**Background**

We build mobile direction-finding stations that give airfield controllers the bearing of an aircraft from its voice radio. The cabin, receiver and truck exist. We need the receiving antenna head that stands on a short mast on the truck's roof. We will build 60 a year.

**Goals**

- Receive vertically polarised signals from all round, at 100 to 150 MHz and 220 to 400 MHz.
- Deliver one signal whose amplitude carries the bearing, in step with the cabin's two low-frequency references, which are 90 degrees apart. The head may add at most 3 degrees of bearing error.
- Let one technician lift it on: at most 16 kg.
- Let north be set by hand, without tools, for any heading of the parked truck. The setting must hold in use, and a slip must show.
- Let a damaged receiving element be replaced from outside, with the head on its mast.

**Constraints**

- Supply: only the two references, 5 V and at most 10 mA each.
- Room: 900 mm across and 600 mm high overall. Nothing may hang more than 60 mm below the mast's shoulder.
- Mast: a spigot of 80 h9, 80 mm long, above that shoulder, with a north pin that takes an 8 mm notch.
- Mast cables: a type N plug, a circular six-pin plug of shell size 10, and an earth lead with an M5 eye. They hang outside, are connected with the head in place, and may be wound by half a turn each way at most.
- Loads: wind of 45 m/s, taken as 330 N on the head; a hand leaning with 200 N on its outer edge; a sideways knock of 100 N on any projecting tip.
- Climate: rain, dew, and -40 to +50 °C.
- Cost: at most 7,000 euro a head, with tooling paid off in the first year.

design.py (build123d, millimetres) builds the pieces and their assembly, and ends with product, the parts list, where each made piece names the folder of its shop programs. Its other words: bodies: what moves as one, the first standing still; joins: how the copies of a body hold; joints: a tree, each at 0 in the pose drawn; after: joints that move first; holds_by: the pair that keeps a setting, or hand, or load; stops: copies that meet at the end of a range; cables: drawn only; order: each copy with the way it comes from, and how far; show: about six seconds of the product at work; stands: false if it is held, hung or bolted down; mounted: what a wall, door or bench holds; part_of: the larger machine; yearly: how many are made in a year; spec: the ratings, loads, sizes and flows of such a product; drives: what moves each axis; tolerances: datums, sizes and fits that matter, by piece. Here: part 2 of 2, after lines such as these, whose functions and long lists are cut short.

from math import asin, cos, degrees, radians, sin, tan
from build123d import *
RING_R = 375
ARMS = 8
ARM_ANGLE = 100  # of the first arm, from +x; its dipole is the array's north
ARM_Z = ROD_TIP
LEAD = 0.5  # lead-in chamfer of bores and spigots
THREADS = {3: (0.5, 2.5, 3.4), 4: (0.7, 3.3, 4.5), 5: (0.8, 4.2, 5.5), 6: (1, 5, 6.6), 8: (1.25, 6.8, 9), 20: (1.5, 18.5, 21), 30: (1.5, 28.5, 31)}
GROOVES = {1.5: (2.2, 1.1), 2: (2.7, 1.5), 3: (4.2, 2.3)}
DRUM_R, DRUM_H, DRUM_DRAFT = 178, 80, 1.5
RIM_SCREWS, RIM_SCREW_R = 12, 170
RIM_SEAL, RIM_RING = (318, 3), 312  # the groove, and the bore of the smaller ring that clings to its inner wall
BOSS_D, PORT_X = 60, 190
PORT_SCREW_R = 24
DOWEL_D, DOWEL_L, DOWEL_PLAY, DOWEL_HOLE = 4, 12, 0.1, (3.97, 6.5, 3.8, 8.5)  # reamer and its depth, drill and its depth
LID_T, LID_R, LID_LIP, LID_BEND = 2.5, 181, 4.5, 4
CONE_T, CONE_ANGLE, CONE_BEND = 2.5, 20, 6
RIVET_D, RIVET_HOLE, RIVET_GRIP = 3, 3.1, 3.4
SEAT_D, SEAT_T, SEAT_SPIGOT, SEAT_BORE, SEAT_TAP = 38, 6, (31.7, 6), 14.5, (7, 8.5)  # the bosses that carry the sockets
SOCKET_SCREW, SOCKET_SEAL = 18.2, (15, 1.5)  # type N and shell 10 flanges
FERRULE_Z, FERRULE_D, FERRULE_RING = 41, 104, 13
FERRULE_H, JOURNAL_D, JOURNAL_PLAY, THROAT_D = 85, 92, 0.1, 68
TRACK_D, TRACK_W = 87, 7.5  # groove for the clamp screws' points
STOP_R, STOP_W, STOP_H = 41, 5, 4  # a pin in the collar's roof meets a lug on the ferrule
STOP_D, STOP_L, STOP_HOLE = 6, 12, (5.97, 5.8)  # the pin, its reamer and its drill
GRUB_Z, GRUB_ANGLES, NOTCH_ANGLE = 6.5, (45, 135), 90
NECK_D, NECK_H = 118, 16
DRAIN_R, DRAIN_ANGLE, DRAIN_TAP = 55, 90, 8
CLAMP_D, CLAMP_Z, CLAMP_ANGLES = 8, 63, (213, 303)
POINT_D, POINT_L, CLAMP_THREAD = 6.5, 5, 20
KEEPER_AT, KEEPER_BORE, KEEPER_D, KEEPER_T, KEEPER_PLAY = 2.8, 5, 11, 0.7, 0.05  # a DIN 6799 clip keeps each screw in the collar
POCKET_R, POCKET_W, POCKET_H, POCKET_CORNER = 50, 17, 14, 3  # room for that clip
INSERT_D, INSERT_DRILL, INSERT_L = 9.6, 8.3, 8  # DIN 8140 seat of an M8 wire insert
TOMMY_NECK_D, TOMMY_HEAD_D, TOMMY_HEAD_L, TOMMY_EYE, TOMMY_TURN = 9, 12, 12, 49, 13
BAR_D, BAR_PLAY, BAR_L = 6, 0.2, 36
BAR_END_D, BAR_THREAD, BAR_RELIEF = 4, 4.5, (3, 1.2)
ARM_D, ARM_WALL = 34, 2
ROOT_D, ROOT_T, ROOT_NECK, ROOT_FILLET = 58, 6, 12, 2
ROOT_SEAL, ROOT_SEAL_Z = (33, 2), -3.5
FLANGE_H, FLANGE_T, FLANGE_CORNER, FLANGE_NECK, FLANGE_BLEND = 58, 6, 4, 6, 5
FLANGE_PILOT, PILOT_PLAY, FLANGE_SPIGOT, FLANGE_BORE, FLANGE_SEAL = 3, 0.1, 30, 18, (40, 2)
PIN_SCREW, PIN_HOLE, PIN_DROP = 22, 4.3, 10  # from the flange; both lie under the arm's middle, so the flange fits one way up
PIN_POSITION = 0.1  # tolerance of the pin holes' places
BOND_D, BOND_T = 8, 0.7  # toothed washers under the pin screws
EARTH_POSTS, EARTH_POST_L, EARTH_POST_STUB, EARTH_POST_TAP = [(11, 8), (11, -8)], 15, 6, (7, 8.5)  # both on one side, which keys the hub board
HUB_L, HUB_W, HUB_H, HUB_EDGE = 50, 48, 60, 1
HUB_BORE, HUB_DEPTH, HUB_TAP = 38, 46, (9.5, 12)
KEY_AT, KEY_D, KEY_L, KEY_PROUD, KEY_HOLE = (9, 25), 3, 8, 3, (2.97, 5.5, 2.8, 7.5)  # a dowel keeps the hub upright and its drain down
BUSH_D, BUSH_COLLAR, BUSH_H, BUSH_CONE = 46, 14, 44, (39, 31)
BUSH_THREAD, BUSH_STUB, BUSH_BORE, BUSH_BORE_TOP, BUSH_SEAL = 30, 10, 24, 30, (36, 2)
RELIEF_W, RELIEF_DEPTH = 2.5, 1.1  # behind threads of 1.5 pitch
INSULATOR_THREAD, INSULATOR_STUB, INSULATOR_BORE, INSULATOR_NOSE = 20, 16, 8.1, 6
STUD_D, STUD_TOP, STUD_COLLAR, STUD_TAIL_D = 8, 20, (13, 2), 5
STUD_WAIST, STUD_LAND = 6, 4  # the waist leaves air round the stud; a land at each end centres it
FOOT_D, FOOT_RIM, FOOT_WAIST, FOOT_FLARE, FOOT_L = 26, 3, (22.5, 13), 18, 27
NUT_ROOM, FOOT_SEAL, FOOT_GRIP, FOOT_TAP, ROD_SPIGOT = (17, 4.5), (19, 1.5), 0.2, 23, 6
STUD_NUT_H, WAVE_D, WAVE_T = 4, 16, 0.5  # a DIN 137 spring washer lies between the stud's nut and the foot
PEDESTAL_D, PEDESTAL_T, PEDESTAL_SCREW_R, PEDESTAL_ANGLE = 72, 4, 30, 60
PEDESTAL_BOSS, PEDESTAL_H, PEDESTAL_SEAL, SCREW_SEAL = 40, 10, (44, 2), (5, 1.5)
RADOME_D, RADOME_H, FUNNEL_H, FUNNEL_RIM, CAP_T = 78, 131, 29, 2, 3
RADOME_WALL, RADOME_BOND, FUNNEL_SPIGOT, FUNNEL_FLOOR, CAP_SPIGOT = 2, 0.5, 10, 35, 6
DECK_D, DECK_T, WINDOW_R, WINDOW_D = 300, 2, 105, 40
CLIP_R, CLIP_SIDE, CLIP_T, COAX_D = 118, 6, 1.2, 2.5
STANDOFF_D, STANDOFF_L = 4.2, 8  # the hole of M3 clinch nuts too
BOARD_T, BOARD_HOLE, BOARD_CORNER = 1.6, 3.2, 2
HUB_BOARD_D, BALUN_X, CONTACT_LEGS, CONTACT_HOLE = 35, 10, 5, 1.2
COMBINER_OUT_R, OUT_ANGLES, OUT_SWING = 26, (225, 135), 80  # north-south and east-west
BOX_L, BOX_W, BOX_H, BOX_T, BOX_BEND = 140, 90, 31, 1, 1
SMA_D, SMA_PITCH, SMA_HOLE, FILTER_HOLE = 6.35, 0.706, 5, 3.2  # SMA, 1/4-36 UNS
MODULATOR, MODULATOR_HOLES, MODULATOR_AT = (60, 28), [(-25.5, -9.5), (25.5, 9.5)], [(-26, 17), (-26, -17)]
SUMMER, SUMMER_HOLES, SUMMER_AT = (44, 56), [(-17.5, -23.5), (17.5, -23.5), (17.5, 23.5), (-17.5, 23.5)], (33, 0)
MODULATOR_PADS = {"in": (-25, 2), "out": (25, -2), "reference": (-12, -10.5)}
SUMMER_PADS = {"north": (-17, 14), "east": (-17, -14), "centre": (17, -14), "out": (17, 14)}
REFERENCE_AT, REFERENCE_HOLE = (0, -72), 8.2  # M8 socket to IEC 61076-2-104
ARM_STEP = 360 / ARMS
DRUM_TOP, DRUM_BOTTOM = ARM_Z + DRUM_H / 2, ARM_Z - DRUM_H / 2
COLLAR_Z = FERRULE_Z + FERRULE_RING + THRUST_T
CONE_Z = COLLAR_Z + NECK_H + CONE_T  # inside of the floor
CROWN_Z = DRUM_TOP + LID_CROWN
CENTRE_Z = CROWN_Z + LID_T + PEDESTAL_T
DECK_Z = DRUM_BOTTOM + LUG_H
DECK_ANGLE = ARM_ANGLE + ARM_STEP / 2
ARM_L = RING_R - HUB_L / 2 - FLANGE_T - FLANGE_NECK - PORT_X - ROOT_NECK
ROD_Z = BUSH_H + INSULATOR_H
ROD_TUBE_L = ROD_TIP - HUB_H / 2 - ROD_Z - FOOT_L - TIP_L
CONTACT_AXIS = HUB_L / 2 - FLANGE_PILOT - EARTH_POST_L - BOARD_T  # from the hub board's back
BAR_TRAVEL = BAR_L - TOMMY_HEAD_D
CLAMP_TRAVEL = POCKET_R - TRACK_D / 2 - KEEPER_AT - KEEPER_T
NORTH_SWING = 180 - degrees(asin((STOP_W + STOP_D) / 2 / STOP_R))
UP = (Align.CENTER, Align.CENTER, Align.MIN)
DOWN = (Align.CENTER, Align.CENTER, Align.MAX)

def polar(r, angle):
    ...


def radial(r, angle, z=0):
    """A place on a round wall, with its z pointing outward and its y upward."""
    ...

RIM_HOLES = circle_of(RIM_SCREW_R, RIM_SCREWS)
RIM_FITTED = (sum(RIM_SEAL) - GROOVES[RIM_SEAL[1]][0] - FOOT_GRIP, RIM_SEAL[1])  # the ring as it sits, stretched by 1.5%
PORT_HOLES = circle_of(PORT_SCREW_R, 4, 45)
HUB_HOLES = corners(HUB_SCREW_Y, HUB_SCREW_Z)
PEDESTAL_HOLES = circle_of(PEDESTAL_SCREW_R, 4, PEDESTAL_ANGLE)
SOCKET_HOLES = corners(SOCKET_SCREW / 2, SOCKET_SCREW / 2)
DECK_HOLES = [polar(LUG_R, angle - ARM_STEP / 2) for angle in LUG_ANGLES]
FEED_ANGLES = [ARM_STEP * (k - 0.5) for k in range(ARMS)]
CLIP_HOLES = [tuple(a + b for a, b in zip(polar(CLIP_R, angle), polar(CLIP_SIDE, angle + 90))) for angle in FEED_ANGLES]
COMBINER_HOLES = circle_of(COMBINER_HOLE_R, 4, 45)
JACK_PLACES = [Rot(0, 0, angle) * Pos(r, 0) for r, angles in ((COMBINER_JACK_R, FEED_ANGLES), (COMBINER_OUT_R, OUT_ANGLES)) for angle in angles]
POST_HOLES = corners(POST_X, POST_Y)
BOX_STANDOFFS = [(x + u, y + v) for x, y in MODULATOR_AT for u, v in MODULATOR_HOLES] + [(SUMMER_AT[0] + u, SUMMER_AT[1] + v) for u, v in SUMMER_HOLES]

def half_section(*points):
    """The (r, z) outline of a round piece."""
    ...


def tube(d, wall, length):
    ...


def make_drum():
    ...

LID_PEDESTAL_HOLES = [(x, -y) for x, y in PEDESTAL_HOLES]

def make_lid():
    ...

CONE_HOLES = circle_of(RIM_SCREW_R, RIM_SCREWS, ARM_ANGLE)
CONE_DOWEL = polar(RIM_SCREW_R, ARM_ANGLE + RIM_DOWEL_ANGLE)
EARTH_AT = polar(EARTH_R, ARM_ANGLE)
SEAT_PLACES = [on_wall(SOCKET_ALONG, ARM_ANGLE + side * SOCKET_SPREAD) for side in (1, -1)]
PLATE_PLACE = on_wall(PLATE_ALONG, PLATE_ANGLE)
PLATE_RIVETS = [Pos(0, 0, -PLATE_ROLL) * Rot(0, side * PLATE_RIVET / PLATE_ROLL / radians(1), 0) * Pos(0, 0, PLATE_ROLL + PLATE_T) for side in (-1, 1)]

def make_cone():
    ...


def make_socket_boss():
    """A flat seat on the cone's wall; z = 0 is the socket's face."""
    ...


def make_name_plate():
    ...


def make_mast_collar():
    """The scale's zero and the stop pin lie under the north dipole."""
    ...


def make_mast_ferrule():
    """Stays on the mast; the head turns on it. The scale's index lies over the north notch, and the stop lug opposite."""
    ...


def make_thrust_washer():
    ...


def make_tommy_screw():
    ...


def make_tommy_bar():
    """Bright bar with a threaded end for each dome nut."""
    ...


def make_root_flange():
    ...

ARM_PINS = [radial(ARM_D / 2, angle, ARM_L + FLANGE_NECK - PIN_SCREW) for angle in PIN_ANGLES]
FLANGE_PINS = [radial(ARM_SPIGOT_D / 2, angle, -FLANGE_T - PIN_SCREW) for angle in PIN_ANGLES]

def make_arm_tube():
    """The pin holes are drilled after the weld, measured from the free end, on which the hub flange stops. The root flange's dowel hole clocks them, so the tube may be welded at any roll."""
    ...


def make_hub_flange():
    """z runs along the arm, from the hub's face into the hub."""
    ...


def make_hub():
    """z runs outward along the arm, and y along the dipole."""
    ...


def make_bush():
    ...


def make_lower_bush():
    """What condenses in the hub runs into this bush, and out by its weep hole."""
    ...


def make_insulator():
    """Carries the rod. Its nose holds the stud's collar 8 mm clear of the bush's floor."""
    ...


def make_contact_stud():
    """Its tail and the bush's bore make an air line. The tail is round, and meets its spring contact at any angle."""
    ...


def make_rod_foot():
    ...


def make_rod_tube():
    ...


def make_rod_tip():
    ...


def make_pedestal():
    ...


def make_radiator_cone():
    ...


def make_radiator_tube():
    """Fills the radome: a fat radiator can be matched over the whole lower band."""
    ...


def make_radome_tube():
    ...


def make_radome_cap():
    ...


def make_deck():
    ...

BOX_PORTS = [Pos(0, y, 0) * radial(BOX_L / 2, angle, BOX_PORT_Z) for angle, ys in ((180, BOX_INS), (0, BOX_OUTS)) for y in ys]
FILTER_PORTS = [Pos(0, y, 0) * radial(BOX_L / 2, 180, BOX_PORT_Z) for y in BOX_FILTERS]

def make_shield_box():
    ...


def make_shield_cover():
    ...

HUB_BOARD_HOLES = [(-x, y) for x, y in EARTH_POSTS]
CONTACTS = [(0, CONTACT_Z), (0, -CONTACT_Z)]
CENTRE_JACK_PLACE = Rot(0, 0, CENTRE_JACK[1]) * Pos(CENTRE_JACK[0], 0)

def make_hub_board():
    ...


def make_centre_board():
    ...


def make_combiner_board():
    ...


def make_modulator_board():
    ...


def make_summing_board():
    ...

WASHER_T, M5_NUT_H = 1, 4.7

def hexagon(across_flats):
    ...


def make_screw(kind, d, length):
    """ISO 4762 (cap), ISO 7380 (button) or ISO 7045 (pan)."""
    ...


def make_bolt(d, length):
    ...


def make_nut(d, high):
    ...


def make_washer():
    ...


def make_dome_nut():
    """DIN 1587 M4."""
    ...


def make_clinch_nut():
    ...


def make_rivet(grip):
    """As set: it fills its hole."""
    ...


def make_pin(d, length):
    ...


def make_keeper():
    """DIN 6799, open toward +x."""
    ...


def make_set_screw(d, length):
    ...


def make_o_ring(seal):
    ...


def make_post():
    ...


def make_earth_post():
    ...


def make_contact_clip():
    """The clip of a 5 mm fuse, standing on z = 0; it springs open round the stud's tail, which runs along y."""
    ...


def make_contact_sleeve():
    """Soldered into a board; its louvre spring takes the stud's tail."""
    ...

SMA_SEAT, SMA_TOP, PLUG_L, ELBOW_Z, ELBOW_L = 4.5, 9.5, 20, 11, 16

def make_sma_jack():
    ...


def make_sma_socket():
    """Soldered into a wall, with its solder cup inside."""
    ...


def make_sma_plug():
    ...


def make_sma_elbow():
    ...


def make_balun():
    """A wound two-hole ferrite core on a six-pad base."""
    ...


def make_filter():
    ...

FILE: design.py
def flanged_socket(flange, thick, front, rear, bore):
    """The flange bears on z = 0; front and rear are (diameter, length)."""
    with BuildPart() as socket:
        with BuildSketch():
            RectangleRounded(flange, flange, 3)
            with Locations(*SOCKET_HOLES):
                Circle(BOARD_HOLE / 2, mode=Mode.SUBTRACT)
        extrude(amount=thick)
        Cylinder(front[0] / 2, front[1], align=UP)
        Cylinder(rear[0] / 2, rear[1], align=DOWN)
        with Locations((0, 0, front[1])):
            Cylinder(bore / 2, 9, align=DOWN, mode=Mode.SUBTRACT)
    return socket.part


SOCKET_T, SOCKET_REAR = 2, 10


def make_signal_socket():
    """Type N, 5/8-24 UNEF."""
    with BuildPart() as socket:
        add(flanged_socket(25.4, SOCKET_T, (15.9, 18.5), (12.2, SOCKET_REAR), 8.1))
        Cylinder(1.5, 14.5, align=UP)
    return socket.part


def make_control_socket():
    """MIL-DTL-26482, shell 10, six pins."""
    with BuildPart() as socket:
        add(flanged_socket(23.8, SOCKET_T, (15, 13), (SEAT_BORE - 0.3, SOCKET_REAR), 12.4))
        with PolarLocations(3.3, 6):
            Cylinder(0.5, 11, align=UP)
    return socket.part


M8_SEAT, M8_TOP, M8_REAR, M8_CUPS, M8_PLUG_L = 3, 10, 8, 12, 32


def make_reference_socket():
    """M8, three pins, keyed; its hexagon bears on z = 0, and its solder cups point to -z."""
    with BuildPart() as socket:
        extrude(hexagon(11), M8_SEAT - 1)
        Cylinder(4, M8_TOP, align=UP)
        Cylinder(4, M8_REAR, align=DOWN)
        with PolarLocations(1.7, 3):
            Cylinder(0.6, M8_CUPS, align=DOWN)
    return socket.part


def make_reference_plug():
    with BuildPart() as plug:
        revolve(half_section((4, 0), (5, 0), (5, 11), (4.5, 11), (4.5, 22), (2.8, M8_PLUG_L), (0, M8_PLUG_L), (0, M8_TOP - M8_SEAT), (4, M8_TOP - M8_SEAT)), Axis.Z)
    return plug.part


def make_cable_clip():
    """A P-clip: the screw goes through the origin, the cable runs along x."""
    outer = COAX_D / 2 + CLIP_T
    with BuildPart() as clip:
        with BuildSketch(Plane.YZ):
            with Locations((-CLIP_SIDE, 0)):
                Rectangle(CLIP_SIDE + 4, CLIP_T, align=(Align.MIN, Align.MIN))
            with Locations((-CLIP_SIDE, outer)):
                Circle(outer)
                Circle(COAX_D / 2, mode=Mode.SUBTRACT)
        extrude(amount=4, both=True)
        Hole(BOARD_HOLE / 2)
    return clip.part


TAG_T, TAG_L = 0.5, 10


def make_solder_tag(hole):
    with BuildPart() as tag:
        with BuildSketch():
            Circle(hole)
            Rectangle(TAG_L, 3, align=(Align.MIN, Align.CENTER))
            Circle(hole / 2, mode=Mode.SUBTRACT)
        extrude(amount=TAG_T)
    return tag.part


# ---------------------------------------------------------------- places

FLIP = Rot(180, 0, 0)
DRUM = Pos(0, 0, ARM_Z) * Rot(0, 0, ARM_ANGLE)
ANGLES = [ARM_ANGLE + ARM_STEP * k for k in range(ARMS)]
PORTS = [radial(PORT_X, angle, ARM_Z) for angle in ANGLES]
HUBS = [radial(RING_R, angle, ARM_Z) for angle in ANGLES]
FLANGES = [hub * Pos(0, 0, -HUB_L / 2) for hub in HUBS]
HUB_BOARDS = [hub * Pos(0, 0, -CONTACT_AXIS) * Rot(0, 180, 0) for hub in HUBS]
PINS = [port * Pos(0, 0, ROOT_NECK) * pin for port in PORTS for pin in ARM_PINS]
# Each dipole's upper and lower seat, then the central one
SEATS = [Rot(0, 0, angle) * Pos(RING_R, 0, ARM_Z) * Rot(turn, 0, 0) * Pos(0, 0, HUB_H / 2) for angle in ANGLES for turn in (0, 180)]
CENTRE = Pos(0, 0, CENTRE_Z) * Rot(0, 0, ARM_ANGLE)
FEEDS = [*SEATS, CENTRE]
RODS = [seat * Pos(0, 0, ROD_Z) for seat in SEATS]
FUNNEL = CENTRE * Pos(0, 0, ROD_Z)
CENTRE_BOARD = CENTRE * Pos(0, 0, -PEDESTAL_T - LID_T - M5_NUT_H) * FLIP
CENTRE_OUT = CENTRE_BOARD * Pos(0, 0, BOARD_T) * CENTRE_JACK_PLACE
CONE = Pos(0, 0, CONE_Z)
SOCKETS = [CONE * place * Pos(0, 0, SEAT_T) for place in SEAT_PLACES]
EARTH = Pos(*EARTH_AT, DRUM_BOTTOM)
FERRULE = Pos(0, 0, FERRULE_Z) * Rot(0, 0, ARM_ANGLE - NOTCH_ANGLE)
GRUBS = [FERRULE * radial(FERRULE_D / 2, angle, GRUB_Z) for angle in GRUB_ANGLES]
TOMMIES = [radial(TRACK_D / 2, angle, CLAMP_Z) * Rot(0, 0, -TOMMY_TURN) for angle in CLAMP_ANGLES]
BARS = [tommy * Pos(0, TOMMY_HEAD_D / 2, TOMMY_EYE) * Rot(-90, 0, 0) for tommy in TOMMIES]
DECK = Pos(0, 0, DECK_Z) * Rot(0, 0, DECK_ANGLE)
COMBINER = DECK * Pos(0, 0, STANDOFF_L)
COMBINER_JACKS = [COMBINER * Pos(0, 0, BOARD_T) * place for place in JACK_PLACES]
ELBOWS = [*COMBINER_JACKS[:ARMS], COMBINER_JACKS[-2] * Rot(0, 0, -OUT_SWING), COMBINER_JACKS[-1] * Rot(0, 0, OUT_SWING), CENTRE_OUT]
CLIPS = [DECK * Pos(x, y, DECK_T) * Rot(0, 0, angle) for (x, y), angle in zip(CLIP_HOLES, FEED_ANGLES)]
BOX = DECK * FLIP
MODULATORS = [BOX * Pos(x, y, STANDOFF_L) for x, y in MODULATOR_AT]
SUMMING = BOX * Pos(*SUMMER_AT, STANDOFF_L)
REFERENCE = DECK * Pos(*REFERENCE_AT) * FLIP
RETURN_TAG = DECK * Pos(*POST_HOLES[2], DECK_T) * Rot(0, 0, -60)


def seated(seal):
    """An O-ring's place on the floor of its groove, under a face at z = 0."""
    return Pos(0, 0, seal[1] / 2 - GROOVES[seal[1]][1])


def each(shape, places):
    return [place * shape for place in places]


def at(place, points, z=0):
    return [place * Pos(x, y, z) for x, y in points]


if __name__ == "__main__":
    m3x6 = make_screw("pan", 3, 6)
    m5_nut, m5_washer, dowel = make_nut(5, M5_NUT_H), make_washer(), make_pin(DOWEL_D, DOWEL_L)
    assembly = Compound(children=[
        FERRULE * make_mast_ferrule(),  # Mast ferrule-1
        Pos(0, 0, FERRULE_Z + FERRULE_RING) * make_thrust_washer(),  # Thrust washer-1
        *each(make_set_screw(6, 12), GRUBS),  # Mast set screw
        Pos(0, 0, COLLAR_Z) * make_mast_collar(),  # Mast collar-1
        Pos(*polar(STOP_R, ARM_ANGLE), FERRULE_Z + FERRULE_H + LEAD) * make_pin(STOP_D, STOP_L),  # Stop pin-1
        *each(tube(INSERT_D, (INSERT_D - CLAMP_D) / 2, INSERT_L), [radial(POCKET_R, angle, CLAMP_Z) for angle in CLAMP_ANGLES]),  # Thread insert
        *each(make_keeper(), [radial(TRACK_D / 2 + KEEPER_AT, angle, CLAMP_Z) * Rot(0, 0, 90) for angle in CLAMP_ANGLES]),  # Screw clip
        *each(make_tommy_screw(), TOMMIES),  # Tommy screw
        *each(make_tommy_bar(), BARS),  # Tommy bar
        *each(make_dome_nut(), [end for bar in BARS for end in (bar * Pos(0, 0, -BAR_L) * FLIP, bar)]),  # Dome nut
        Pos(*polar(DRAIN_R, DRAIN_ANGLE), COLLAR_Z) * FLIP * make_set_screw(4, 6),  # Drain plug-1
        CONE * make_cone(),  # Cone-1
        CONE * PLATE_PLACE * make_name_plate(),  # Name plate-1
        *each(make_rivet(RIVET_GRIP), [CONE * PLATE_PLACE * rivet for rivet in PLATE_RIVETS]),  # Plate rivet
        *each(m5_washer, at(Pos(0, 0, DRUM_BOTTOM - CONE_T - WASHER_T), CONE_HOLES)),  # Cone washer
        *each(make_bolt(5, 12), [place * FLIP for place in at(Pos(0, 0, DRUM_BOTTOM - CONE_T - WASHER_T), CONE_HOLES)]),  # Cone bolt
        *each(make_socket_boss(), SOCKETS),  # Socket boss
        *each(make_o_ring(SOCKET_SEAL), [socket * seated(SOCKET_SEAL) for socket in SOCKETS]),  # Socket seal
        SOCKETS[0] * make_signal_socket(),  # Signal socket-1
        SOCKETS[1] * make_control_socket(),  # Control socket-1
        *each(make_screw("pan", 3, 8), [place for socket in SOCKETS for place in at(socket, SOCKET_HOLES, SOCKET_T)]),  # Socket screw
        EARTH * Pos(0, 0, WASHER_T) * make_bolt(5, 16),  # Earth stud-1
        *each(m5_nut, [EARTH * Pos(0, 0, -CONE_T - k * M5_NUT_H) * FLIP for k in range(2)]),  # Earth nut
        DRUM * make_drum(),  # Drum-1
        *each(make_o_ring(RIM_FITTED), [DRUM * side * Pos(0, 0, DRUM_H / 2) * seated(RIM_SEAL) for side in (Pos(), FLIP)]),  # Rim seal
        *each(dowel, [*[port * Pos(0, PORT_SCREW_R, ROOT_T - DOWEL_L) for port in PORTS], Pos(*CONE_DOWEL, DRUM_BOTTOM - DOWEL_L / 2)]),  # Dowel
        *each(make_root_flange(), PORTS),  # Root flange
        *each(make_o_ring(ROOT_SEAL), [port * Pos(0, 0, ROOT_SEAL_Z) for port in PORTS]),  # Root seal
        *each(make_screw("cap", 5, 14), [place for port in PORTS for place in at(port, PORT_HOLES, ROOT_T)]),  # Root screw
        *each(make_arm_tube(), [port * Pos(0, 0, ROOT_NECK) for port in PORTS]),  # Arm tube
        *each(make_hub_flange(), FLANGES),  # Hub flange
        *each(tube(BOND_D, (BOND_D - 4.3) / 2, BOND_T), PINS),  # Bonding washer
        *each(make_screw("button", 4, 10), [pin * Pos(0, 0, BOND_T) for pin in PINS]),  # Pin screw
        *each(make_o_ring(FLANGE_SEAL), [flange * seated(FLANGE_SEAL) for flange in FLANGES]),  # Hub seal
        *each(make_screw("button", 4, 14), [place for flange in FLANGES for place in at(flange * FLIP, HUB_HOLES, FLANGE_T)]),  # Hub screw
        *each(make_hub(), HUBS),  # Hub
        *each(make_pin(KEY_D, KEY_L), [flange * Pos(*KEY_AT, -KEY_PROUD) for flange in FLANGES]),  # Hub dowel
        *each(make_earth_post(), [place for flange in FLANGES for place in at(flange, EARTH_POSTS, FLANGE_PILOT)]),  # Earth post
        *each(make_hub_board(), HUB_BOARDS),  # Hub board
        *each(make_balun(), [board * Pos(BALUN_X, 0, BOARD_T) for board in HUB_BOARDS]),  # Balun
        *each(make_contact_clip(), [place * FLIP for board in HUB_BOARDS for place in at(board, CONTACTS)]),  # Contact clip
        *each(m3x6, [place * FLIP for board in HUB_BOARDS for place in at(board, HUB_BOARD_HOLES)]),  # Contact screw
        *each(make_o_ring(BUSH_SEAL), [feed * seated(BUSH_SEAL) for feed in FEEDS]),  # Bush seal
        *each(make_bush(), FEEDS[::2]),  # Bush
        *each(make_lower_bush(), FEEDS[1::2]),  # Lower bush
        *each(make_insulator(), [feed * Pos(0, 0, BUSH_H) for feed in FEEDS]),  # Insulator
        *each(make_contact_stud(), [*RODS, FUNNEL]),  # Contact stud
        *each(make_nut(8, STUD_NUT_H), [*RODS, FUNNEL]),  # Stud nut
        *each(tube(WAVE_D, (WAVE_D - 8.4) / 2, WAVE_T), [rod * Pos(0, 0, STUD_NUT_H) for rod in (*RODS, FUNNEL)]),  # Spring washer
        *each(make_o_ring(FOOT_SEAL), [rod * FLIP * seated(FOOT_SEAL) for rod in (*RODS, FUNNEL)]),  # Foot seal
        *each(make_rod_foot(), RODS),  # Rod foot
        *each(make_rod_tube(), [rod * Pos(0, 0, FOOT_L) for rod in RODS]),  # Rod tube
        *each(make_rod_tip(), [rod * Pos(0, 0, FOOT_L + ROD_TUBE_L) for rod in RODS]),  # Rod tip
        Pos(0, 0, CROWN_Z) * Rot(0, 0, ARM_ANGLE) * FLIP * make_lid(),  # Lid-1
        *each(make_screw("button", 5, 10), at(DRUM, RIM_HOLES, DRUM_H / 2 + LID_T)),  # Lid screw
        CENTRE * make_pedestal(),  # Pedestal-1
        CENTRE * Pos(0, 0, -PEDESTAL_T) * FLIP * seated(PEDESTAL_SEAL) * make_o_ring(PEDESTAL_SEAL),  # Pedestal seal-1
        *each(make_o_ring(SCREW_SEAL), [place * FLIP * seated(SCREW_SEAL) for place in at(CENTRE, PEDESTAL_HOLES, -PEDESTAL_T)]),  # Screw seal
        *each(m5_washer, [*at(CENTRE, PEDESTAL_HOLES), EARTH]),  # Sealing washer
        *each(make_screw("button", 5, 20), at(CENTRE, PEDESTAL_HOLES, WASHER_T)),  # Pedestal screw
        *each(m5_nut, [place for z in (-M5_NUT_H, BOARD_T) for place in at(CENTRE_BOARD, LID_PEDESTAL_HOLES, z)]),  # Pedestal nut
        CENTRE_BOARD * make_centre_board(),  # Centre board-1
        CENTRE_BOARD * Pos(0, 0, BOARD_T) * make_contact_sleeve(),  # Contact sleeve-1
        FUNNEL * make_radiator_cone(),  # Radiator cone-1
        FUNNEL * Pos(0, 0, FUNNEL_FLOOR) * make_radiator_tube(),  # Radiator tube-1
        FUNNEL * Pos(0, 0, FUNNEL_H) * make_radome_tube(),  # Radome tube-1
        FUNNEL * Pos(0, 0, FUNNEL_H + RADOME_H - CAP_T) * make_radome_cap(),  # Radome cap-1
        DECK * make_deck(),  # Deck-1
        *each(make_screw("pan", 4, 10), at(DECK, DECK_HOLES, DECK_T)),  # Deck screw
        *each(tube(STANDOFF_D, 0.6, STANDOFF_L), [*at(DECK, COMBINER_HOLES), *at(BOX, BOX_STANDOFFS)]),  # Standoff
        COMBINER * make_combiner_board(),  # Combiner board-1
        *each(m3x6, [*at(COMBINER, COMBINER_HOLES, BOARD_T), *at(BOX, BOX_STANDOFFS, STANDOFF_L + BOARD_T)]),  # Board screw
        *each(make_sma_jack(), [*[board * Pos(0, 0, BOARD_T) for board in HUB_BOARDS], *COMBINER_JACKS, CENTRE_OUT]),  # Board jack
        *each(make_sma_plug(), [*[board * Pos(0, 0, BOARD_T + SMA_SEAT) for board in HUB_BOARDS], *[BOX * port * Pos(0, 0, SMA_SEAT) for port in BOX_PORTS]]),  # Straight plug
        *each(make_sma_elbow(), [elbow * Pos(0, 0, SMA_SEAT) for elbow in ELBOWS]),  # Elbow plug
        *each(make_cable_clip(), CLIPS),  # Cable clip
        *each(m3x6, [clip * Pos(0, 0, CLIP_T) for clip in CLIPS]),  # Clip screw
        *each(make_clinch_nut(), [place * FLIP for place in at(DECK, CLIP_HOLES)]),  # Clinch nut
        BOX * make_shield_box(),  # Shield box-1
        *each(make_sma_socket(), [BOX * port for port in BOX_PORTS]),  # Box socket
        *each(make_filter(), [BOX * port for port in FILTER_PORTS]),  # Feed-through filter
        *each(make_modulator_board(), MODULATORS),  # Modulator board
        SUMMING * make_summing_board(),  # Summing board-1
        *each(make_post(), at(BOX, POST_HOLES, BOX_T)),  # Post
        *each(make_screw("pan", 3, 8), [*[DECK * Pos(x, y, DECK_T + TAG_T * (k == 2)) for k, (x, y) in enumerate(POST_HOLES)], *at(BOX, POST_HOLES, BOX_H + BOX_T)]),  # Post screw
        RETURN_TAG * make_solder_tag(BOARD_HOLE),  # Return tag-1
        REFERENCE * make_reference_socket(),  # Reference socket-1
        REFERENCE * Pos(0, 0, -DECK_T) * FLIP * make_nut(8, STUD_NUT_H),  # Socket nut-1
        REFERENCE * Pos(0, 0, M8_SEAT) * make_reference_plug(),  # Reference plug-1
        BOX * Pos(0, 0, BOX_H + BOX_T) * FLIP * make_shield_cover(),  # Shield cover-1
    ])


# ---------------------------------------------------------------- product

BLACK, WHITE, STEEL, RUBBER = "black paint", "white paint", "stainless steel", "black rubber"
ALLOY, SHEET = "aluminium 6061-T6", "aluminium 5052-H32"


def made(folder, material, finish, *threads):
    return {"folder": folder, "material": material, "finish": finish, **({"threads": list(threads)} if threads else {})}


def bought(name, finish=STEEL, **more):
    return {"bought": name, "finish": finish, **more}


def o_ring(seal):
    return bought(f"ORING {seal[0]}x{seal[1]}", RUBBER, material="silicone")


def thread(male, d, start, end, pitch=None):
    """A thread between two heights on the piece's axis, or between two points."""
    ends = [list(p) if isinstance(p, tuple) else [0, 0, p] for p in (start, end)]
    return {"male": male, "d": d, "pitch": pitch or THREADS[d][0], "from": ends[0], "to": ends[1]}


def copies(name, first, last=None):
    return [f"{name}-{k}" for k in range(first, (last or first) + 1)]


def share(name, k, count):
    """The k-th set of `count` copies."""
    return copies(name, count * k + 1, count * (k + 1))


def point(place, x=0, y=0, z=0):
    return [round(v, 3) for v in (place * Pos(x, y, z)).position]


def way(place, x=0, y=0, z=1):
    return [round(v, 5) for v in ((place * Pos(x, y, z)).position - place.position).normalized()]


def put(names, direction=None, travel=30):
    step = {"put": names if isinstance(names, list) else [names]}
    return {**step, "from": direction, "travel": travel} if direction else step


def group(name, *steps):
    return {"group": name, "steps": list(steps)}


def cable(d, finish, *stations):
    """stations: (place, point, direction), both in that place's frame."""
    return {"d": d, "finish": finish, "through": [["head", point(place, *p), way(place, *u)] for place, p, u in stations]}


X, Y, Z, BACK, DROP = (1, 0, 0), (0, 1, 0), (0, 0, 1), (-1, 0, 0), (0, 0, -1)
ABOVE, BELOW = list(Z), list(DROP)
COAX, WIRE = "#b98a5e plastic", "#c0281e plastic"
PLUG_END, ELBOW_END = (0, 0, SMA_SEAT + PLUG_L), (ELBOW_L, 0, SMA_SEAT + ELBOW_Z)
INS, OUTS = [BOX * port for port in BOX_PORTS[:2]], [BOX * port for port in BOX_PORTS[2:]]
FILTERS = [BOX * port for port in FILTER_PORTS]


def feed_cable(k):
    """All eight have one length. The bow in the drum lets a hub board be drawn off its posts and unplugged."""
    eye = (0, -CLIP_SIDE, COAX_D / 2 + CLIP_T)
    bow = [((0, 0, -16), DROP), ((18, 6, -35), (1, 0.1, -0.2)), ((40, -7, -44), (0, -1, -0.3)), ((18, -21, -48), (-1, -0.1, 0))]
    return cable(COAX_D, COAX, (HUB_BOARDS[k] * Pos(0, 0, BOARD_T), PLUG_END, Z), *[(PORTS[k], *station) for station in bow],
                 (CLIPS[k] * Pos(5, 0, 0), eye, BACK), (CLIPS[k] * Pos(-5, 0, 0), eye, BACK), (ELBOWS[k], ELBOW_END, BACK))


def pad(board, pads, name, direction):
    return board, (*pads[name], BOARD_T), direction


def coiled(r, angle, z, sense=-1, rise=0):
    """A station of a loop round the deck's axis, clockwise unless `sense` is 1."""
    return DECK, (*polar(r, angle), z), (*polar(sense, angle + 90), rise)


# The head is passive. Its only rails are the two references from the cabin's generator, which has their fuses:
#   cosine, +-5 V, 6 mA: control socket pin A, reference plug and socket, filter 1, modulator 1 (north-south) with its suppressor diode
#   sine, +-5 V, 6 mA: control socket pin B, reference plug and socket, filter 2, modulator 2 (east-west) with its suppressor diode
#   return: control socket pin C, reference plug and socket, return tag, chassis; the earth stud takes the mast's earth lead
# Sensors: each dipole, its hub board, a 50 ohm feed, the combiner; from there both differences go to their modulators and on to
# the summing board, which also takes the central element's feed from the centre board, and gives the signal to the type N socket.
# Surges: every element is earthed through a winding. The centre board and the output each have a gas arrester and a blocking capacitor.
# The central feed is trimmed on test, to about 540 mm between its plugs: with the summing board's lead network, the carrier then stays within
# 50 degrees of the ring's signals over both bands, from the horizon to 25 degrees above it.
CABLES = [
    *[feed_cable(k) for k in range(ARMS)],
    *[cable(COAX_D, COAX, (elbow, ELBOW_END, X), (DECK, (-52, 5 * side, 25), BACK), (DECK, (-92, 6 * side, 21), (-1, 0, -0.3)), (DECK, (-112, 10 * side, 1), DROP), (port, PLUG_END, DROP))
      for elbow, port, side in zip(ELBOWS[ARMS:-1], INS, (-1, 1))],
    # Its loop lies on the eight feeds, and lets the lid be lifted and unplugged.
    cable(COAX_D, COAX, (CENTRE_OUT, ELBOW_END, X), coiled(77, -35, 46, rise=-0.2), coiled(77, -110, 30, rise=-0.1), coiled(77, -190, 29), coiled(77, -270, 29),
          (DECK, (75, 48, 31), (1, -0.7, 0)), (DECK, (112, 8, 1), DROP), (OUTS[1], PLUG_END, DROP)),
    # The cone has two leads, each with a plug and a loop: it is lowered by 100 mm, unplugged and laid aside.
    cable(COAX_D, COAX, (OUTS[0], PLUG_END, Z), (DECK, (107, -6, -27), (0, 1, -0.8)), coiled(88, 30, -48, 1), coiled(62, 100, -54, 1), (DECK, (-18, 22, -54), (0.2, -1, 0)), (DECK, (45, -2, -42), X),
          (SOCKETS[0], (0, 0, -SOCKET_REAR), Z)),
    cable(3.5, "black plastic", (REFERENCE, (0, 0, M8_SEAT + M8_PLUG_L), Z), (DECK, (-16, -66, -56), (-1, 0.6, -0.4)), (DECK, (-42, -34, -62), Y), (DECK, (-10, -12, -60), (1, -0.1, 0.1)),
          (DECK, (48, -44, -42), (1, -0.9, 0)), (SOCKETS[1], (0, 0, -SOCKET_REAR), Z)),
    *[cable(1.2, WIRE, (REFERENCE, (*polar(1.7, cup), -M8_CUPS), DROP), coiled(r, -104, 14, rise=-0.8), coiled(r, -122, 5), coiled(r, -160, 5), (DECK, (-r - 12, -8 * side, -3), DROP), (lead, (0, 0, 7), DROP))
      for lead, side, cup, r in zip(FILTERS, (1, -1), (120, 0), (80, 85))],
    cable(1.2, "black plastic", (REFERENCE, (*polar(1.7, 240), -M8_CUPS), DROP), coiled(71, -104, 14, rise=-0.8), coiled(73, -122, 6), (RETURN_TAG, (TAG_L - 1, 0, TAG_T), (-1, 0, -0.3))),
    *[cable(1.2, WIRE, (port, (0, 0, -6), DROP), pad(board, MODULATOR_PADS, "in", DROP)) for port, board in zip(INS, MODULATORS)],
    *[cable(1.2, WIRE, (lead, (0, 0, -8), DROP), (board, (-20, MODULATOR_PADS["reference"][1], 10), X), pad(board, MODULATOR_PADS, "reference", DROP)) for lead, board in zip(FILTERS, MODULATORS)],
    *[cable(1.2, WIRE, pad(board, MODULATOR_PADS, "out", Z), pad(SUMMING, SUMMER_PADS, name, DROP)) for board, name in zip(MODULATORS, ("north", "east"))],
    *[cable(1.2, WIRE, (port, (0, 0, -6), DROP), pad(SUMMING, SUMMER_PADS, name, DROP)) for port, name in zip(OUTS, ("out", "centre"))],
]


BUSHES = [f"{'Lower bush' if k % 2 else 'Bush'}-{k // 2 + 1}" for k in range(len(FEEDS))]


def feed_through(k):
    """Tightened and cured on the bench, with the stud's collar in a collet. It fits any seat, and is changed from outside."""
    up, down = way(FEEDS[k]), way(FEEDS[k], *DROP)
    n = k + 1
    return group(f"feed-through {n}", put(f"Insulator-{n}"), put(f"Contact stud-{n}", down, 55), put(f"Stud nut-{n}", up), put(BUSHES[k], down, 90))


def rod(k):
    up, n = way(RODS[k]), k + 1
    return group(f"rod {n}", put(f"Rod foot-{n}"), put(f"Rod tube-{n}", up), put(f"Rod tip-{n}", up), put(f"Foot seal-{n}", way(RODS[k], *DROP)))


def hub(k):
    """The dipole's polarity is keyed all the way: flange to arm by the pin screws, board to flange by the posts, hub to flange by the dowel."""
    inward, outward, n = way(HUBS[k], *DROP), way(HUBS[k]), k + 1
    return [
        feed_through(2 * k), feed_through(2 * k + 1),
        group(f"balun {n}", put(f"Hub board-{n}"), put([f"Balun-{n}", f"Board jack-{n}"], inward), put(share("Contact clip", k, 2), outward), put(f"Straight plug-{n}", inward)),
        group(f"hub {n}", put(f"Hub-{n}"), put(f"Hub dowel-{n}", inward)),
        group(f"dipole {n}", put(f"Hub flange-{n}"), put(share("Earth post", k, 2), outward), put(f"@balun {n}", outward), put(share("Contact screw", k, 2), outward), put(f"Hub seal-{n}", outward, 40),
              put(f"@hub {n}", outward, 40), put(share("Hub screw", k, 4), inward), put(f"Bush seal-{2 * n - 1}", ABOVE), put(f"Bush seal-{2 * n}", BELOW),
              put(f"@feed-through {2 * n - 1}", ABOVE), put(f"@feed-through {2 * n}", BELOW)),
    ]


def arm(k):
    outward, n = way(PORTS[k]), k + 1
    return [
        group(f"arm {n}", put(f"Root flange-{n}"), put(f"Arm tube-{n}", outward), put(f"Root seal-{n}", way(PORTS[k], *DROP))),
        put(f"Dowel-{n}", outward), put(f"@arm {n}", outward), put(share("Root screw", k, 4), outward),
        *hub(k), put(f"@dipole {n}", outward, 50), *[put(f"{name}-{j + 1}", way(PINS[j])) for j in (2 * k, 2 * k + 1) for name in ("Bonding washer", "Pin screw")],
    ]


TOMMY_SETS = [[f"Tommy screw-{n}", f"Screw clip-{n}"] for n in (1, 2)]
BAR_SETS = [[f"Tommy bar-{k + 1}", *share("Dome nut", k, 2)] for k in range(2)]

BACKED_OUT = {name: [CLAMP_TRAVEL * v for v in way(tommy)] for tommy, screw, bar in zip(TOMMIES, TOMMY_SETS, BAR_SETS) for name in screw + bar}

# Rods go on with a spanner, at 4 N m, and the radiator with a strap. They, the bushes, and all screws and nuts
# but those turned by hand go in with a sealing threadlocker
ORDER = [
    put("Drum-1"), put(f"Dowel-{ARMS + 1}", BELOW),
    *[step for k in range(ARMS) for step in arm(k)],
    group("box", put("Shield box-1"), put(copies("Standoff", 5, 12), ABOVE), put([*copies("Box socket", 1, 2), *copies("Feed-through filter", 1, 2)], way(DECK, *BACK)),
          put(copies("Box socket", 3, 4), way(DECK, *X)), put([*copies("Modulator board", 1, 2), "Summing board-1"], BELOW, 40), put(copies("Board screw", 5, 12), BELOW)),
    group("combiner", put("Combiner board-1"), put(copies("Board jack", 9, 18), ABOVE)),
    group("deck", put("Deck-1"), put([*copies("Standoff", 1, 4), *copies("Clinch nut", 1, ARMS)], BELOW), put("Reference socket-1", BELOW), put("Socket nut-1", ABOVE),
          put("@box", BELOW), put(copies("Post", 1, 4), BELOW, 40), put("Return tag-1", ABOVE), put(copies("Post screw", 1, 4), ABOVE),
          put("Shield cover-1", BELOW), put(copies("Post screw", 5, 8), BELOW), put("@combiner", ABOVE), put(copies("Board screw", 1, 4), ABOVE),
          put(copies("Straight plug", 9, 10), way(DECK, *BACK))),
    put("@deck", ABOVE, 110), put(copies("Deck screw", 1, 4), ABOVE), put(copies("Elbow plug", 1, 10), ABOVE, 60), put(copies("Cable clip", 1, 8), ABOVE, 70), put(copies("Clip screw", 1, 8), ABOVE),
    feed_through(2 * ARMS),
    group("radiator", put("Radiator cone-1"), put("Radiator tube-1", ABOVE), put("Radome tube-1", ABOVE, 130), put("Radome cap-1", ABOVE), put("Foot seal-17", BELOW)),
    group("pedestal", put("Pedestal-1"), put("Bush seal-17", ABOVE), put("@feed-through 17", ABOVE), put(["Pedestal seal-1", *copies("Screw seal", 1, 4)], BELOW)),
    group("centre board", put("Centre board-1"), put(["Contact sleeve-1", "Board jack-19"], BELOW)),
    group("lid", put("Lid-1"), put("@pedestal", ABOVE), put(copies("Sealing washer", 1, 4), ABOVE), put(copies("Pedestal screw", 1, 4), ABOVE), put(copies("Pedestal nut", 1, 4), BELOW),
          put("@centre board", BELOW), put(copies("Pedestal nut", 5, 8), BELOW), put("Elbow plug-11", BELOW), put("Spring washer-17", ABOVE), put("@radiator", ABOVE)),
    put("Rim seal-1", ABOVE, 60), put("@lid", ABOVE, 60), put(copies("Lid screw", 1, RIM_SCREWS), ABOVE), put(copies("Straight plug", 11, 12), way(DECK, *X)), put("Reference plug-1", BELOW),
    group("cone", put("Cone-1"), put("Mast collar-1", BELOW, 80), *[put(f"Socket boss-{k + 1}", way(socket)) for k, socket in enumerate(SOCKETS)],
          put("Stop pin-1", ABOVE), *[put(f"Thread insert-{k + 1}", way(screw)) for k, screw in enumerate(TOMMIES)], put("Name plate-1", way(PLATE_PLACE)),
          *[put(f"Plate rivet-{k + 1}", way(PLATE_PLACE * rivet)) for k, rivet in enumerate(PLATE_RIVETS)],
          *[put(names, way(SOCKETS[k])) for k, socket in enumerate(("Signal socket-1", "Control socket-1")) for names in (f"Socket seal-{k + 1}", socket, share("Socket screw", k, 4))],
          put("Sealing washer-5", ABOVE), put("Earth stud-1", ABOVE), put("Earth nut-1", BELOW, 12), put("Earth nut-2", BELOW, 12)),
    put("Rim seal-2", BELOW, 60), put("@cone", BELOW, 60), put(copies("Cone washer", 1, RIM_SCREWS), BELOW), put(copies("Cone bolt", 1, RIM_SCREWS), BELOW), put("Drain plug-1", BELOW),
    *[step for n, (tommy, bar) in enumerate(zip(TOMMIES, BARS), 1) for step in (
        put(f"Tommy screw-{n}", way(tommy)), put(f"Tommy bar-{n}", way(bar, *DROP), 20), put(f"Dome nut-{2 * n - 1}", way(bar, *DROP)), put(f"Dome nut-{2 * n}", way(bar), 10))],
    put(copies("Screw clip", 1, 2), BELOW),
    group("ferrule", put("Mast ferrule-1"), put("Thrust washer-1", ABOVE, 80), *[put(f"Mast set screw-{k + 1}", way(grub)) for k, grub in enumerate(GRUBS)]),
    {**put("@ferrule", BELOW, 90), "aside": BACKED_OUT},  # both clamp screws stand unscrewed to their clips, as when the head is set on its mast
    *[step for k in range(2 * ARMS) for step in (rod(k), put(f"Spring washer-{k + 1}", way(RODS[k])), put(f"@rod {k + 1}", way(RODS[k])))],
]

SMA_MALE = [thread(True, SMA_D, SMA_TOP, 2.5, SMA_PITCH)]
SMA_FEMALE = [thread(False, SMA_D, 0, SMA_TOP - SMA_SEAT, SMA_PITCH)]
BUSH_THREADS = [thread(True, BUSH_THREAD, -BUSH_STUB, -RELIEF_W), thread(False, INSULATOR_THREAD, BUSH_H, BUSH_BORE_TOP)]
CLAMP_PITCH = THREADS[CLAMP_D][0]
HEAD = {
    **dict.fromkeys(["Mast collar", "Stop pin", "Drain plug", "Cone", "Name plate", "Signal socket", "Control socket", "Earth stud", "Drum", "Lid", "Pedestal", "Pedestal seal", "Centre board", "Contact sleeve", "Return tag",
                     "Radiator cone", "Radiator tube", "Radome tube", "Radome cap", "Deck", "Combiner board", "Shield box", "Summing board", "Shield cover", "Reference socket", "Socket nut", "Reference plug"], 1),
    **dict.fromkeys(["Thread insert", "Plate rivet", "Earth nut", "Socket boss", "Socket seal", "Rim seal", "Feed-through filter", "Modulator board"], 2),
    **dict.fromkeys(["Pedestal screw", "Screw seal", "Deck screw", "Box socket", "Post"], 4),
    **dict.fromkeys(["Cone washer", "Cone bolt", "Lid screw"], RIM_SCREWS),
    **dict.fromkeys(["Root flange", "Root seal", "Arm tube", "Hub flange", "Hub seal", "Hub", "Hub dowel", "Hub board", "Balun", "Lower bush", "Cable clip", "Clip screw", "Clinch nut"], ARMS),
    **dict.fromkeys(["Dowel", "Bush"], ARMS + 1),
    **dict.fromkeys(["Bonding washer", "Pin screw", "Earth post", "Contact clip", "Contact screw", "Rod foot", "Rod tube", "Rod tip"], 2 * ARMS),
    **dict.fromkeys(["Bush seal", "Insulator", "Contact stud", "Stud nut", "Spring washer", "Foot seal"], len(FEEDS)),
    **dict.fromkeys(["Root screw", "Hub screw"], 4 * ARMS),
    "Sealing washer": 5, "Pedestal nut": 8, "Socket screw": 8, "Standoff": 12, "Board screw": 12, "Board jack": 19, "Straight plug": 12, "Elbow plug": 11, "Post screw": 8,
}
UNSCREWED = round(360 * CLAMP_TRAVEL / CLAMP_PITCH)
LOOSE = {"tommy screw 1": 360, "tommy screw 2": 360}

product = {
    "name": "ARP-11 direction finder antenna head",
    "yearly": 60,
    "pieces": {
        "Drum": made("drum", "aluminium A356", BLACK),
        "Lid": made("lid", SHEET, "polished aluminium"),
        "Cone": made("cone", SHEET, BLACK),
        "Name plate": made("name_plate", SHEET, "aluminium"),
        "Socket boss": made("socket_boss", ALLOY, BLACK),
        "Mast collar": made("mast_collar", ALLOY, BLACK, *[thread(False, INSERT_D, (*polar(NECK_D / 2, a), CLAMP_Z - COLLAR_Z), (*polar(POCKET_R, a), CLAMP_Z - COLLAR_Z), CLAMP_PITCH) for a in CLAMP_ANGLES]),
        "Mast ferrule": made("mast_ferrule", ALLOY, "aluminium"),
        "Thrust washer": made("thrust_washer", "PTFE", "white plastic"),
        "Tommy screw": made("tommy_screw", "stainless steel 303", STEEL, thread(True, CLAMP_D, POINT_L, CLAMP_THREAD)),
        "Tommy bar": made("tommy_bar", "stainless steel 303", STEEL),
        "Root flange": made("root_flange", ALLOY, BLACK),
        "Arm tube": made("arm_tube", ALLOY, BLACK),
        "Hub flange": made("hub_flange", ALLOY, BLACK),
        "Hub": made("hub", ALLOY, BLACK, *[thread(False, BUSH_THREAD, (0, side * HUB_H / 2, 0), (0, side * HUB_BORE / 2, 0)) for side in (1, -1)]),
        "Bush": made("bush", ALLOY, BLACK, *BUSH_THREADS),
        "Lower bush": made("lower_bush", ALLOY, BLACK, *BUSH_THREADS),
        "Insulator": made("insulator", "PBT-GF30", WHITE, thread(True, INSULATOR_THREAD, -INSULATOR_STUB, -RELIEF_W)),
        "Contact stud": made("contact_stud", "brass C360", "nickel", thread(True, STUD_D, STUD_TOP, -STUD_LAND)),
        "Rod foot": made("rod_foot", ALLOY, BLACK, thread(False, STUD_D, NUT_ROOM[1], FOOT_TAP)),
        "Rod tube": made("rod_tube", ALLOY, BLACK),
        "Rod tip": made("rod_tip", ALLOY, BLACK),
        "Pedestal": made("pedestal", ALLOY, BLACK, thread(False, BUSH_THREAD, 0, -PEDESTAL_H)),
        "Radiator cone": made("radiator_cone", ALLOY, BLACK, thread(False, STUD_D, NUT_ROOM[1], FUNNEL_FLOOR)),
        "Radiator tube": made("radiator_tube", ALLOY, BLACK),
        "Radome tube": made("radome_tube", "ASA", "white plastic"),
        "Radome cap": made("radome_cap", "ASA", "white plastic"),
        "Deck": made("deck", SHEET, "aluminium"),
        "Shield box": made("shield_box", "brass C260", "tin"),
        "Shield cover": made("shield_cover", "brass C260", "tin"),
        "Hub board": made("hub_board", "FR4", "green plastic"),
        "Centre board": made("centre_board", "FR4", "green plastic"),
        "Combiner board": made("combiner_board", "FR4", "green plastic"),
        "Modulator board": made("modulator_board", "FR4", "green plastic"),
        "Summing board": made("summing_board", "FR4", "green plastic"),
        "Mast set screw": bought("ISO4026 M6x12"),
        "Stop pin": bought(f"ISO2338 {STOP_D}x{STOP_L}"),
        "Thread insert": bought("self-locking wire thread insert M8 x 8, wedge ramp", material="stainless steel", grams=1.2,
                                threads=[thread(True, INSERT_D, 0, INSERT_L, CLAMP_PITCH), thread(False, CLAMP_D, INSERT_L, 0)]),
        "Screw clip": bought(f"DIN6799 {KEEPER_BORE}"),
        "Dome nut": bought(f"DIN1587 M{BAR_END_D}"),
        "Drain plug": bought("porous breather plug M4 x 6, with a dry thread lock patch", material="sintered stainless steel", grams=0.4, threads=[thread(True, 4, 0, -6)]),  # goes in dry: a liquid would close its pores
        "Plate rivet": bought(f"RIVET {RIVET_D}x{RIVET_GRIP}", "aluminium", material="aluminium"),
        "Cone washer": bought("ISO7089 M5"),
        "Cone bolt": bought("ISO4017 M5x12"),
        "Socket screw": bought("ISO7045 M3x8"),
        "Earth stud": bought("ISO4017 M5x16"),
        "Earth nut": bought("ISO4032 M5"),
        "Dowel": bought(f"ISO2338 {DOWEL_D}x{DOWEL_L}"),
        "Root screw": bought("ISO4762 M5x14"),
        "Pin screw": bought("ISO7380 M4x10"),
        "Bonding washer": bought("DIN 6798 A toothed washer for M4", material="stainless steel", grams=0.15),  # bites into a bare spot, and earths the hub through its arm
        "Hub dowel": bought(f"ISO2338 {KEY_D}x{KEY_L}"),
        "Hub screw": bought("ISO7380 M4x14"),
        "Contact screw": bought("ISO7045 M3x6"),
        "Stud nut": bought("ISO4035 M8"),
        "Spring washer": bought("DIN137 M8"),
        "Socket nut": bought("ISO4035 M8x1"),
        "Lid screw": bought("ISO7380 M5x10"),
        "Pedestal screw": bought("ISO7380 M5x20"),
        "Sealing washer": bought("bonded seal washer M5, steel ring with an EPDM lip", material="stainless steel", grams=0.4),
        "Pedestal nut": bought("ISO4032 M5"),
        "Deck screw": bought("ISO7045 M4x10"),
        "Standoff": bought(f"STANDOFF M3x{STANDOFF_L}"),
        "Board screw": bought("ISO7045 M3x6"),
        "Clip screw": bought("ISO7045 M3x6"),
        "Clinch nut": bought("CLINCH M3"),
        "Post screw": bought("ISO7045 M3x8"),
        "Rim seal": bought(f"O-ring {RIM_RING} x {RIM_SEAL[1]}, stretched on its groove's inner wall", RUBBER, material="silicone", grams=8),
        "Root seal": o_ring(ROOT_SEAL),
        "Hub seal": o_ring(FLANGE_SEAL),
        "Bush seal": o_ring(BUSH_SEAL),
        "Foot seal": o_ring(FOOT_SEAL),
        "Pedestal seal": o_ring(PEDESTAL_SEAL),
        "Screw seal": o_ring(SCREW_SEAL),
        "Socket seal": o_ring(SOCKET_SEAL),
        "Post": bought("hexagon spacer M3 x 30, tapped through", "nickel", material="brass", grams=5, threads=[thread(False, 3, 0, BOX_H - BOX_T)]),
        "Earth post": bought(f"hexagon spacer M3 x {EARTH_POST_L}, male and female", "nickel", material="brass", grams=3,
                             threads=[thread(True, 3, 0, -EARTH_POST_STUB), thread(False, 3, EARTH_POST_L, EARTH_POST_L - EARTH_POST_STUB)]),
        "Contact clip": bought("solder-in spring clip, 5 mm", "nickel", material="phosphor bronze", grams=0.4, flexible=True),
        "Contact sleeve": bought("solder-in louvre contact for a 5 mm pin", "gold", material="brass", grams=2),
        "Reference socket": bought("M8 panel socket, three pins, keyed", "nickel", material="brass", grams=6, threads=[thread(True, 8, M8_TOP, M8_SEAT, 1), thread(True, 8, -M8_REAR, 0, 1)]),
        "Reference plug": bought("M8 cable plug, three pins, keyed", "black plastic", material="PA6", grams=7, threads=[thread(False, 8, 0, M8_TOP - M8_SEAT, 1)]),
        "Signal socket": bought("type N flange socket, 50 ohm, sealed, crimped on RG316", "nickel", material="brass", grams=28),
        "Control socket": bought("circular six-pin socket, shell 10, sealed", "#55593f paint", material="aluminium", grams=10),
        "Board jack": bought("SMA board jack, 50 ohm", "gold", material="brass", grams=1.6, threads=SMA_MALE),
        "Box socket": bought("SMA solder-in socket, 50 ohm", "gold", material="brass", grams=2.5, threads=SMA_MALE),
        "Straight plug": bought("SMA crimp plug for RG316", "gold", material="brass", grams=3, threads=SMA_FEMALE),
        "Elbow plug": bought("SMA right-angle crimp plug for RG316", "gold", material="brass", grams=5, threads=SMA_FEMALE),
        "Balun": bought("ferrite balun 4:1, 2 to 775 MHz", "dark grey plastic", material="ferrite", grams=0.5),
        "Feed-through filter": bought("solder-in feed-through capacitor 1 nF 100 V", "tin", material="brass", grams=0.4),
        "Cable clip": bought("nylon P-clip 2.5 mm", "white plastic", material="PA6", grams=0.3),
        "Return tag": bought("solder tag M3", "tin", material="brass", grams=0.2),
    },
    "bodies": {
        "ferrule": ["Mast ferrule-1", "Thrust washer-1", *copies("Mast set screw", 1, 2)],
        "head": [f"{name}-{k}" for name, count in HEAD.items() for k in range(1, count + 1)],
        **{f"tommy screw {n}": names for n, names in enumerate(TOMMY_SETS, 1)},
        **{f"tommy bar {n}": names for n, names in enumerate(BAR_SETS, 1)},
    },
    "joins": [
        *[["Cone-1", other, "weld"] for other in ("Mast collar-1", *copies("Socket boss", 1, 2))],  # TIG, as all the welds
        ["Radiator tube-1", "Radiator cone-1", "weld"],
        *[[f"Root flange-{n}", f"Arm tube-{n}", "weld"] for n in range(1, ARMS + 1)],
        *[[f"Rod tube-{n}", f"{end}-{n}", "weld"] for n in range(1, 2 * ARMS + 1) for end in ("Rod foot", "Rod tip")],
        *[[f"Hub flange-{n}", f"Arm tube-{n}", "glue"] for n in range(1, ARMS + 1)],  # epoxy, which seals the pinned spigot
        *[[screw, f"Hub flange-{k + 1}", "glue"] for k in range(ARMS) for screw in share("Pin screw", k, 2)],  # tightened while it is wet: their threads bear on metal, and it closes their holes
        *[[f"Insulator-{n}", other, "glue"] for n, bush in enumerate(BUSHES, 1) for other in (bush, f"Contact stud-{n}")],  # epoxy on the thread, the lands and the collar: it seals, and takes the rod's torque
        ["Radome tube-1", "Radiator cone-1", "glue"],  # polyurethane, which stays elastic
        ["Radome cap-1", "Radome tube-1", "glue"],
        *[[dowel, "Drum-1", "press"] for dowel in copies("Dowel", 1, ARMS + 1)],
        *[[f"Hub dowel-{n}", f"Hub-{n}", "press"] for n in range(1, ARMS + 1)],
        ["Stop pin-1", "Mast collar-1", "press"],
        *[[part, "Deck-1", "press"] for part in (*copies("Standoff", 1, 4), *copies("Clinch nut", 1, ARMS))],
        *[[standoff, "Shield box-1", "press"] for standoff in copies("Standoff", 5, 12)],
        *[[f"{part}-{n}", f"Hub board-{n}", "solder"] for n in range(1, ARMS + 1) for part in ("Balun", "Board jack")],
        *[[clip, f"Hub board-{k + 1}", "solder"] for k in range(ARMS) for clip in share("Contact clip", k, 2)],
        *[[f"Contact clip-{n}", f"Contact stud-{n}", "clamp"] for n in range(1, 2 * ARMS + 1)],
        *[[part, "Centre board-1", "solder"] for part in ("Contact sleeve-1", "Board jack-19")],
        *[[jack, "Combiner board-1", "solder"] for jack in copies("Board jack", 9, 18)],
        *[[part, "Shield box-1", "solder"] for part in (*copies("Box socket", 1, 4), *copies("Feed-through filter", 1, 2))],
    ],
    "joints": [
        # At 0 the north dipole stands over the mast's north pin, and the scale reads zero. The second tommy screw holds it too
        {"name": "north", "type": "hinge", "on": "ferrule", "moves": "head", "at": [0, 0, CLAMP_Z], "axis": ABOVE, "range": [-NORTH_SWING, NORTH_SWING], "after": LOOSE, "holds_by": ["Tommy screw-1", "Mast ferrule-1"]},
        *[{"name": f"tommy screw {n}", "type": "screw", "on": "head", "moves": f"tommy screw {n}", "at": point(tommy, z=11), "axis": way(tommy), "pitch": CLAMP_PITCH, "range": [0, UNSCREWED]}
          for n, tommy in enumerate(TOMMIES, 1)],
        *[{"name": f"tommy bar {n}", "type": "slide", "on": f"tommy screw {n}", "moves": f"tommy bar {n}", "at": point(tommy, z=TOMMY_EYE), "axis": way(bar), "range": [0, BAR_TRAVEL], "holds_by": "hand"}
          for n, (tommy, bar) in enumerate(zip(TOMMIES, BARS), 1)],
    ],
    "drives": [],  # the pattern is turned electronically; all joints are set by hand
    "stops": [
        *[{"joint": f"tommy bar {n}", "at": 0, "between": [f"Dome nut-{2 * n}", f"Tommy screw-{n}"]} for n in (1, 2)],
        *[{"joint": f"tommy bar {n}", "at": BAR_TRAVEL, "between": [f"Dome nut-{2 * n - 1}", f"Tommy screw-{n}"]} for n in (1, 2)],
        *[{"joint": f"tommy screw {n}", "at": 0, "between": [f"Tommy screw-{n}", "Mast ferrule-1"]} for n in (1, 2)],
        *[{"joint": f"tommy screw {n}", "at": UNSCREWED, "between": [f"Screw clip-{n}", f"Thread insert-{n}"]} for n in (1, 2)],
        *[{"joint": "north", "at": side * NORTH_SWING, "between": ["Stop pin-1", "Mast ferrule-1"]} for side in (1, -1)],
    ],
    "tolerances": {  # the pin holes of tube and spigot are both held to the faces that butt
        "Arm tube": {"datums": [[(ARM_D - ARM_WALL) / 2, 0, ARM_L], [0, ARM_D / 2 - ARM_WALL, ARM_L - FLANGE_NECK]],
                     "features": [{"at": point(pin, z=-ARM_WALL / 2), "d": PIN_HOLE, "position": PIN_POSITION} for pin in ARM_PINS]},
        "Hub flange": {"features": [{"at": point(pin, z=-ARM_WALL), "d": 4, "position": PIN_POSITION} for pin in FLANGE_PINS]},
    },
    "cables": CABLES,
    "order": ORDER,
    "show": [
        {"move": {"tommy bar 1": BAR_TRAVEL, "tommy bar 2": BAR_TRAVEL}, "seconds": 0.5},
        {"move": {"tommy screw 1": 360, "tommy screw 2": 360}, "seconds": 1},
        {"move": {"north": 170}, "seconds": 2},
        {"move": {"north": -45}, "seconds": 2},
        {"move": {"tommy screw 1": 0, "tommy screw 2": 0}, "seconds": 1},
        {"move": {"tommy bar 1": 0, "tommy bar 2": 0}, "seconds": 0.5},
    ],
    "stands": False,
    "mounted": ["Mast ferrule-1"],
    "part_of": "radio direction finder",
    "spec": {
        "grams": 13100,  # an estimate: 12.6 kg for the head and 0.5 kg for the mast ferrule
        "size": [None, None, CENTRE_Z + ROD_Z + FUNNEL_H + RADOME_H],
        "volts": 5,
        "loads": [
            {"on": "Drum-1", "newtons": 330, "way": [0, 1, 0], "at": [0, -DRUM_R, ARM_Z]},  # wind of 45 m/s
            {"on": "Hub-1", "newtons": 200, "way": BELOW},  # a hand that leans on an arm
            *[{"on": copy, "newtons": 100, "way": way(PORTS[0], *X)} for copy in ("Rod tip-1", "Radome cap-1")],  # a knock
        ],
    },
}
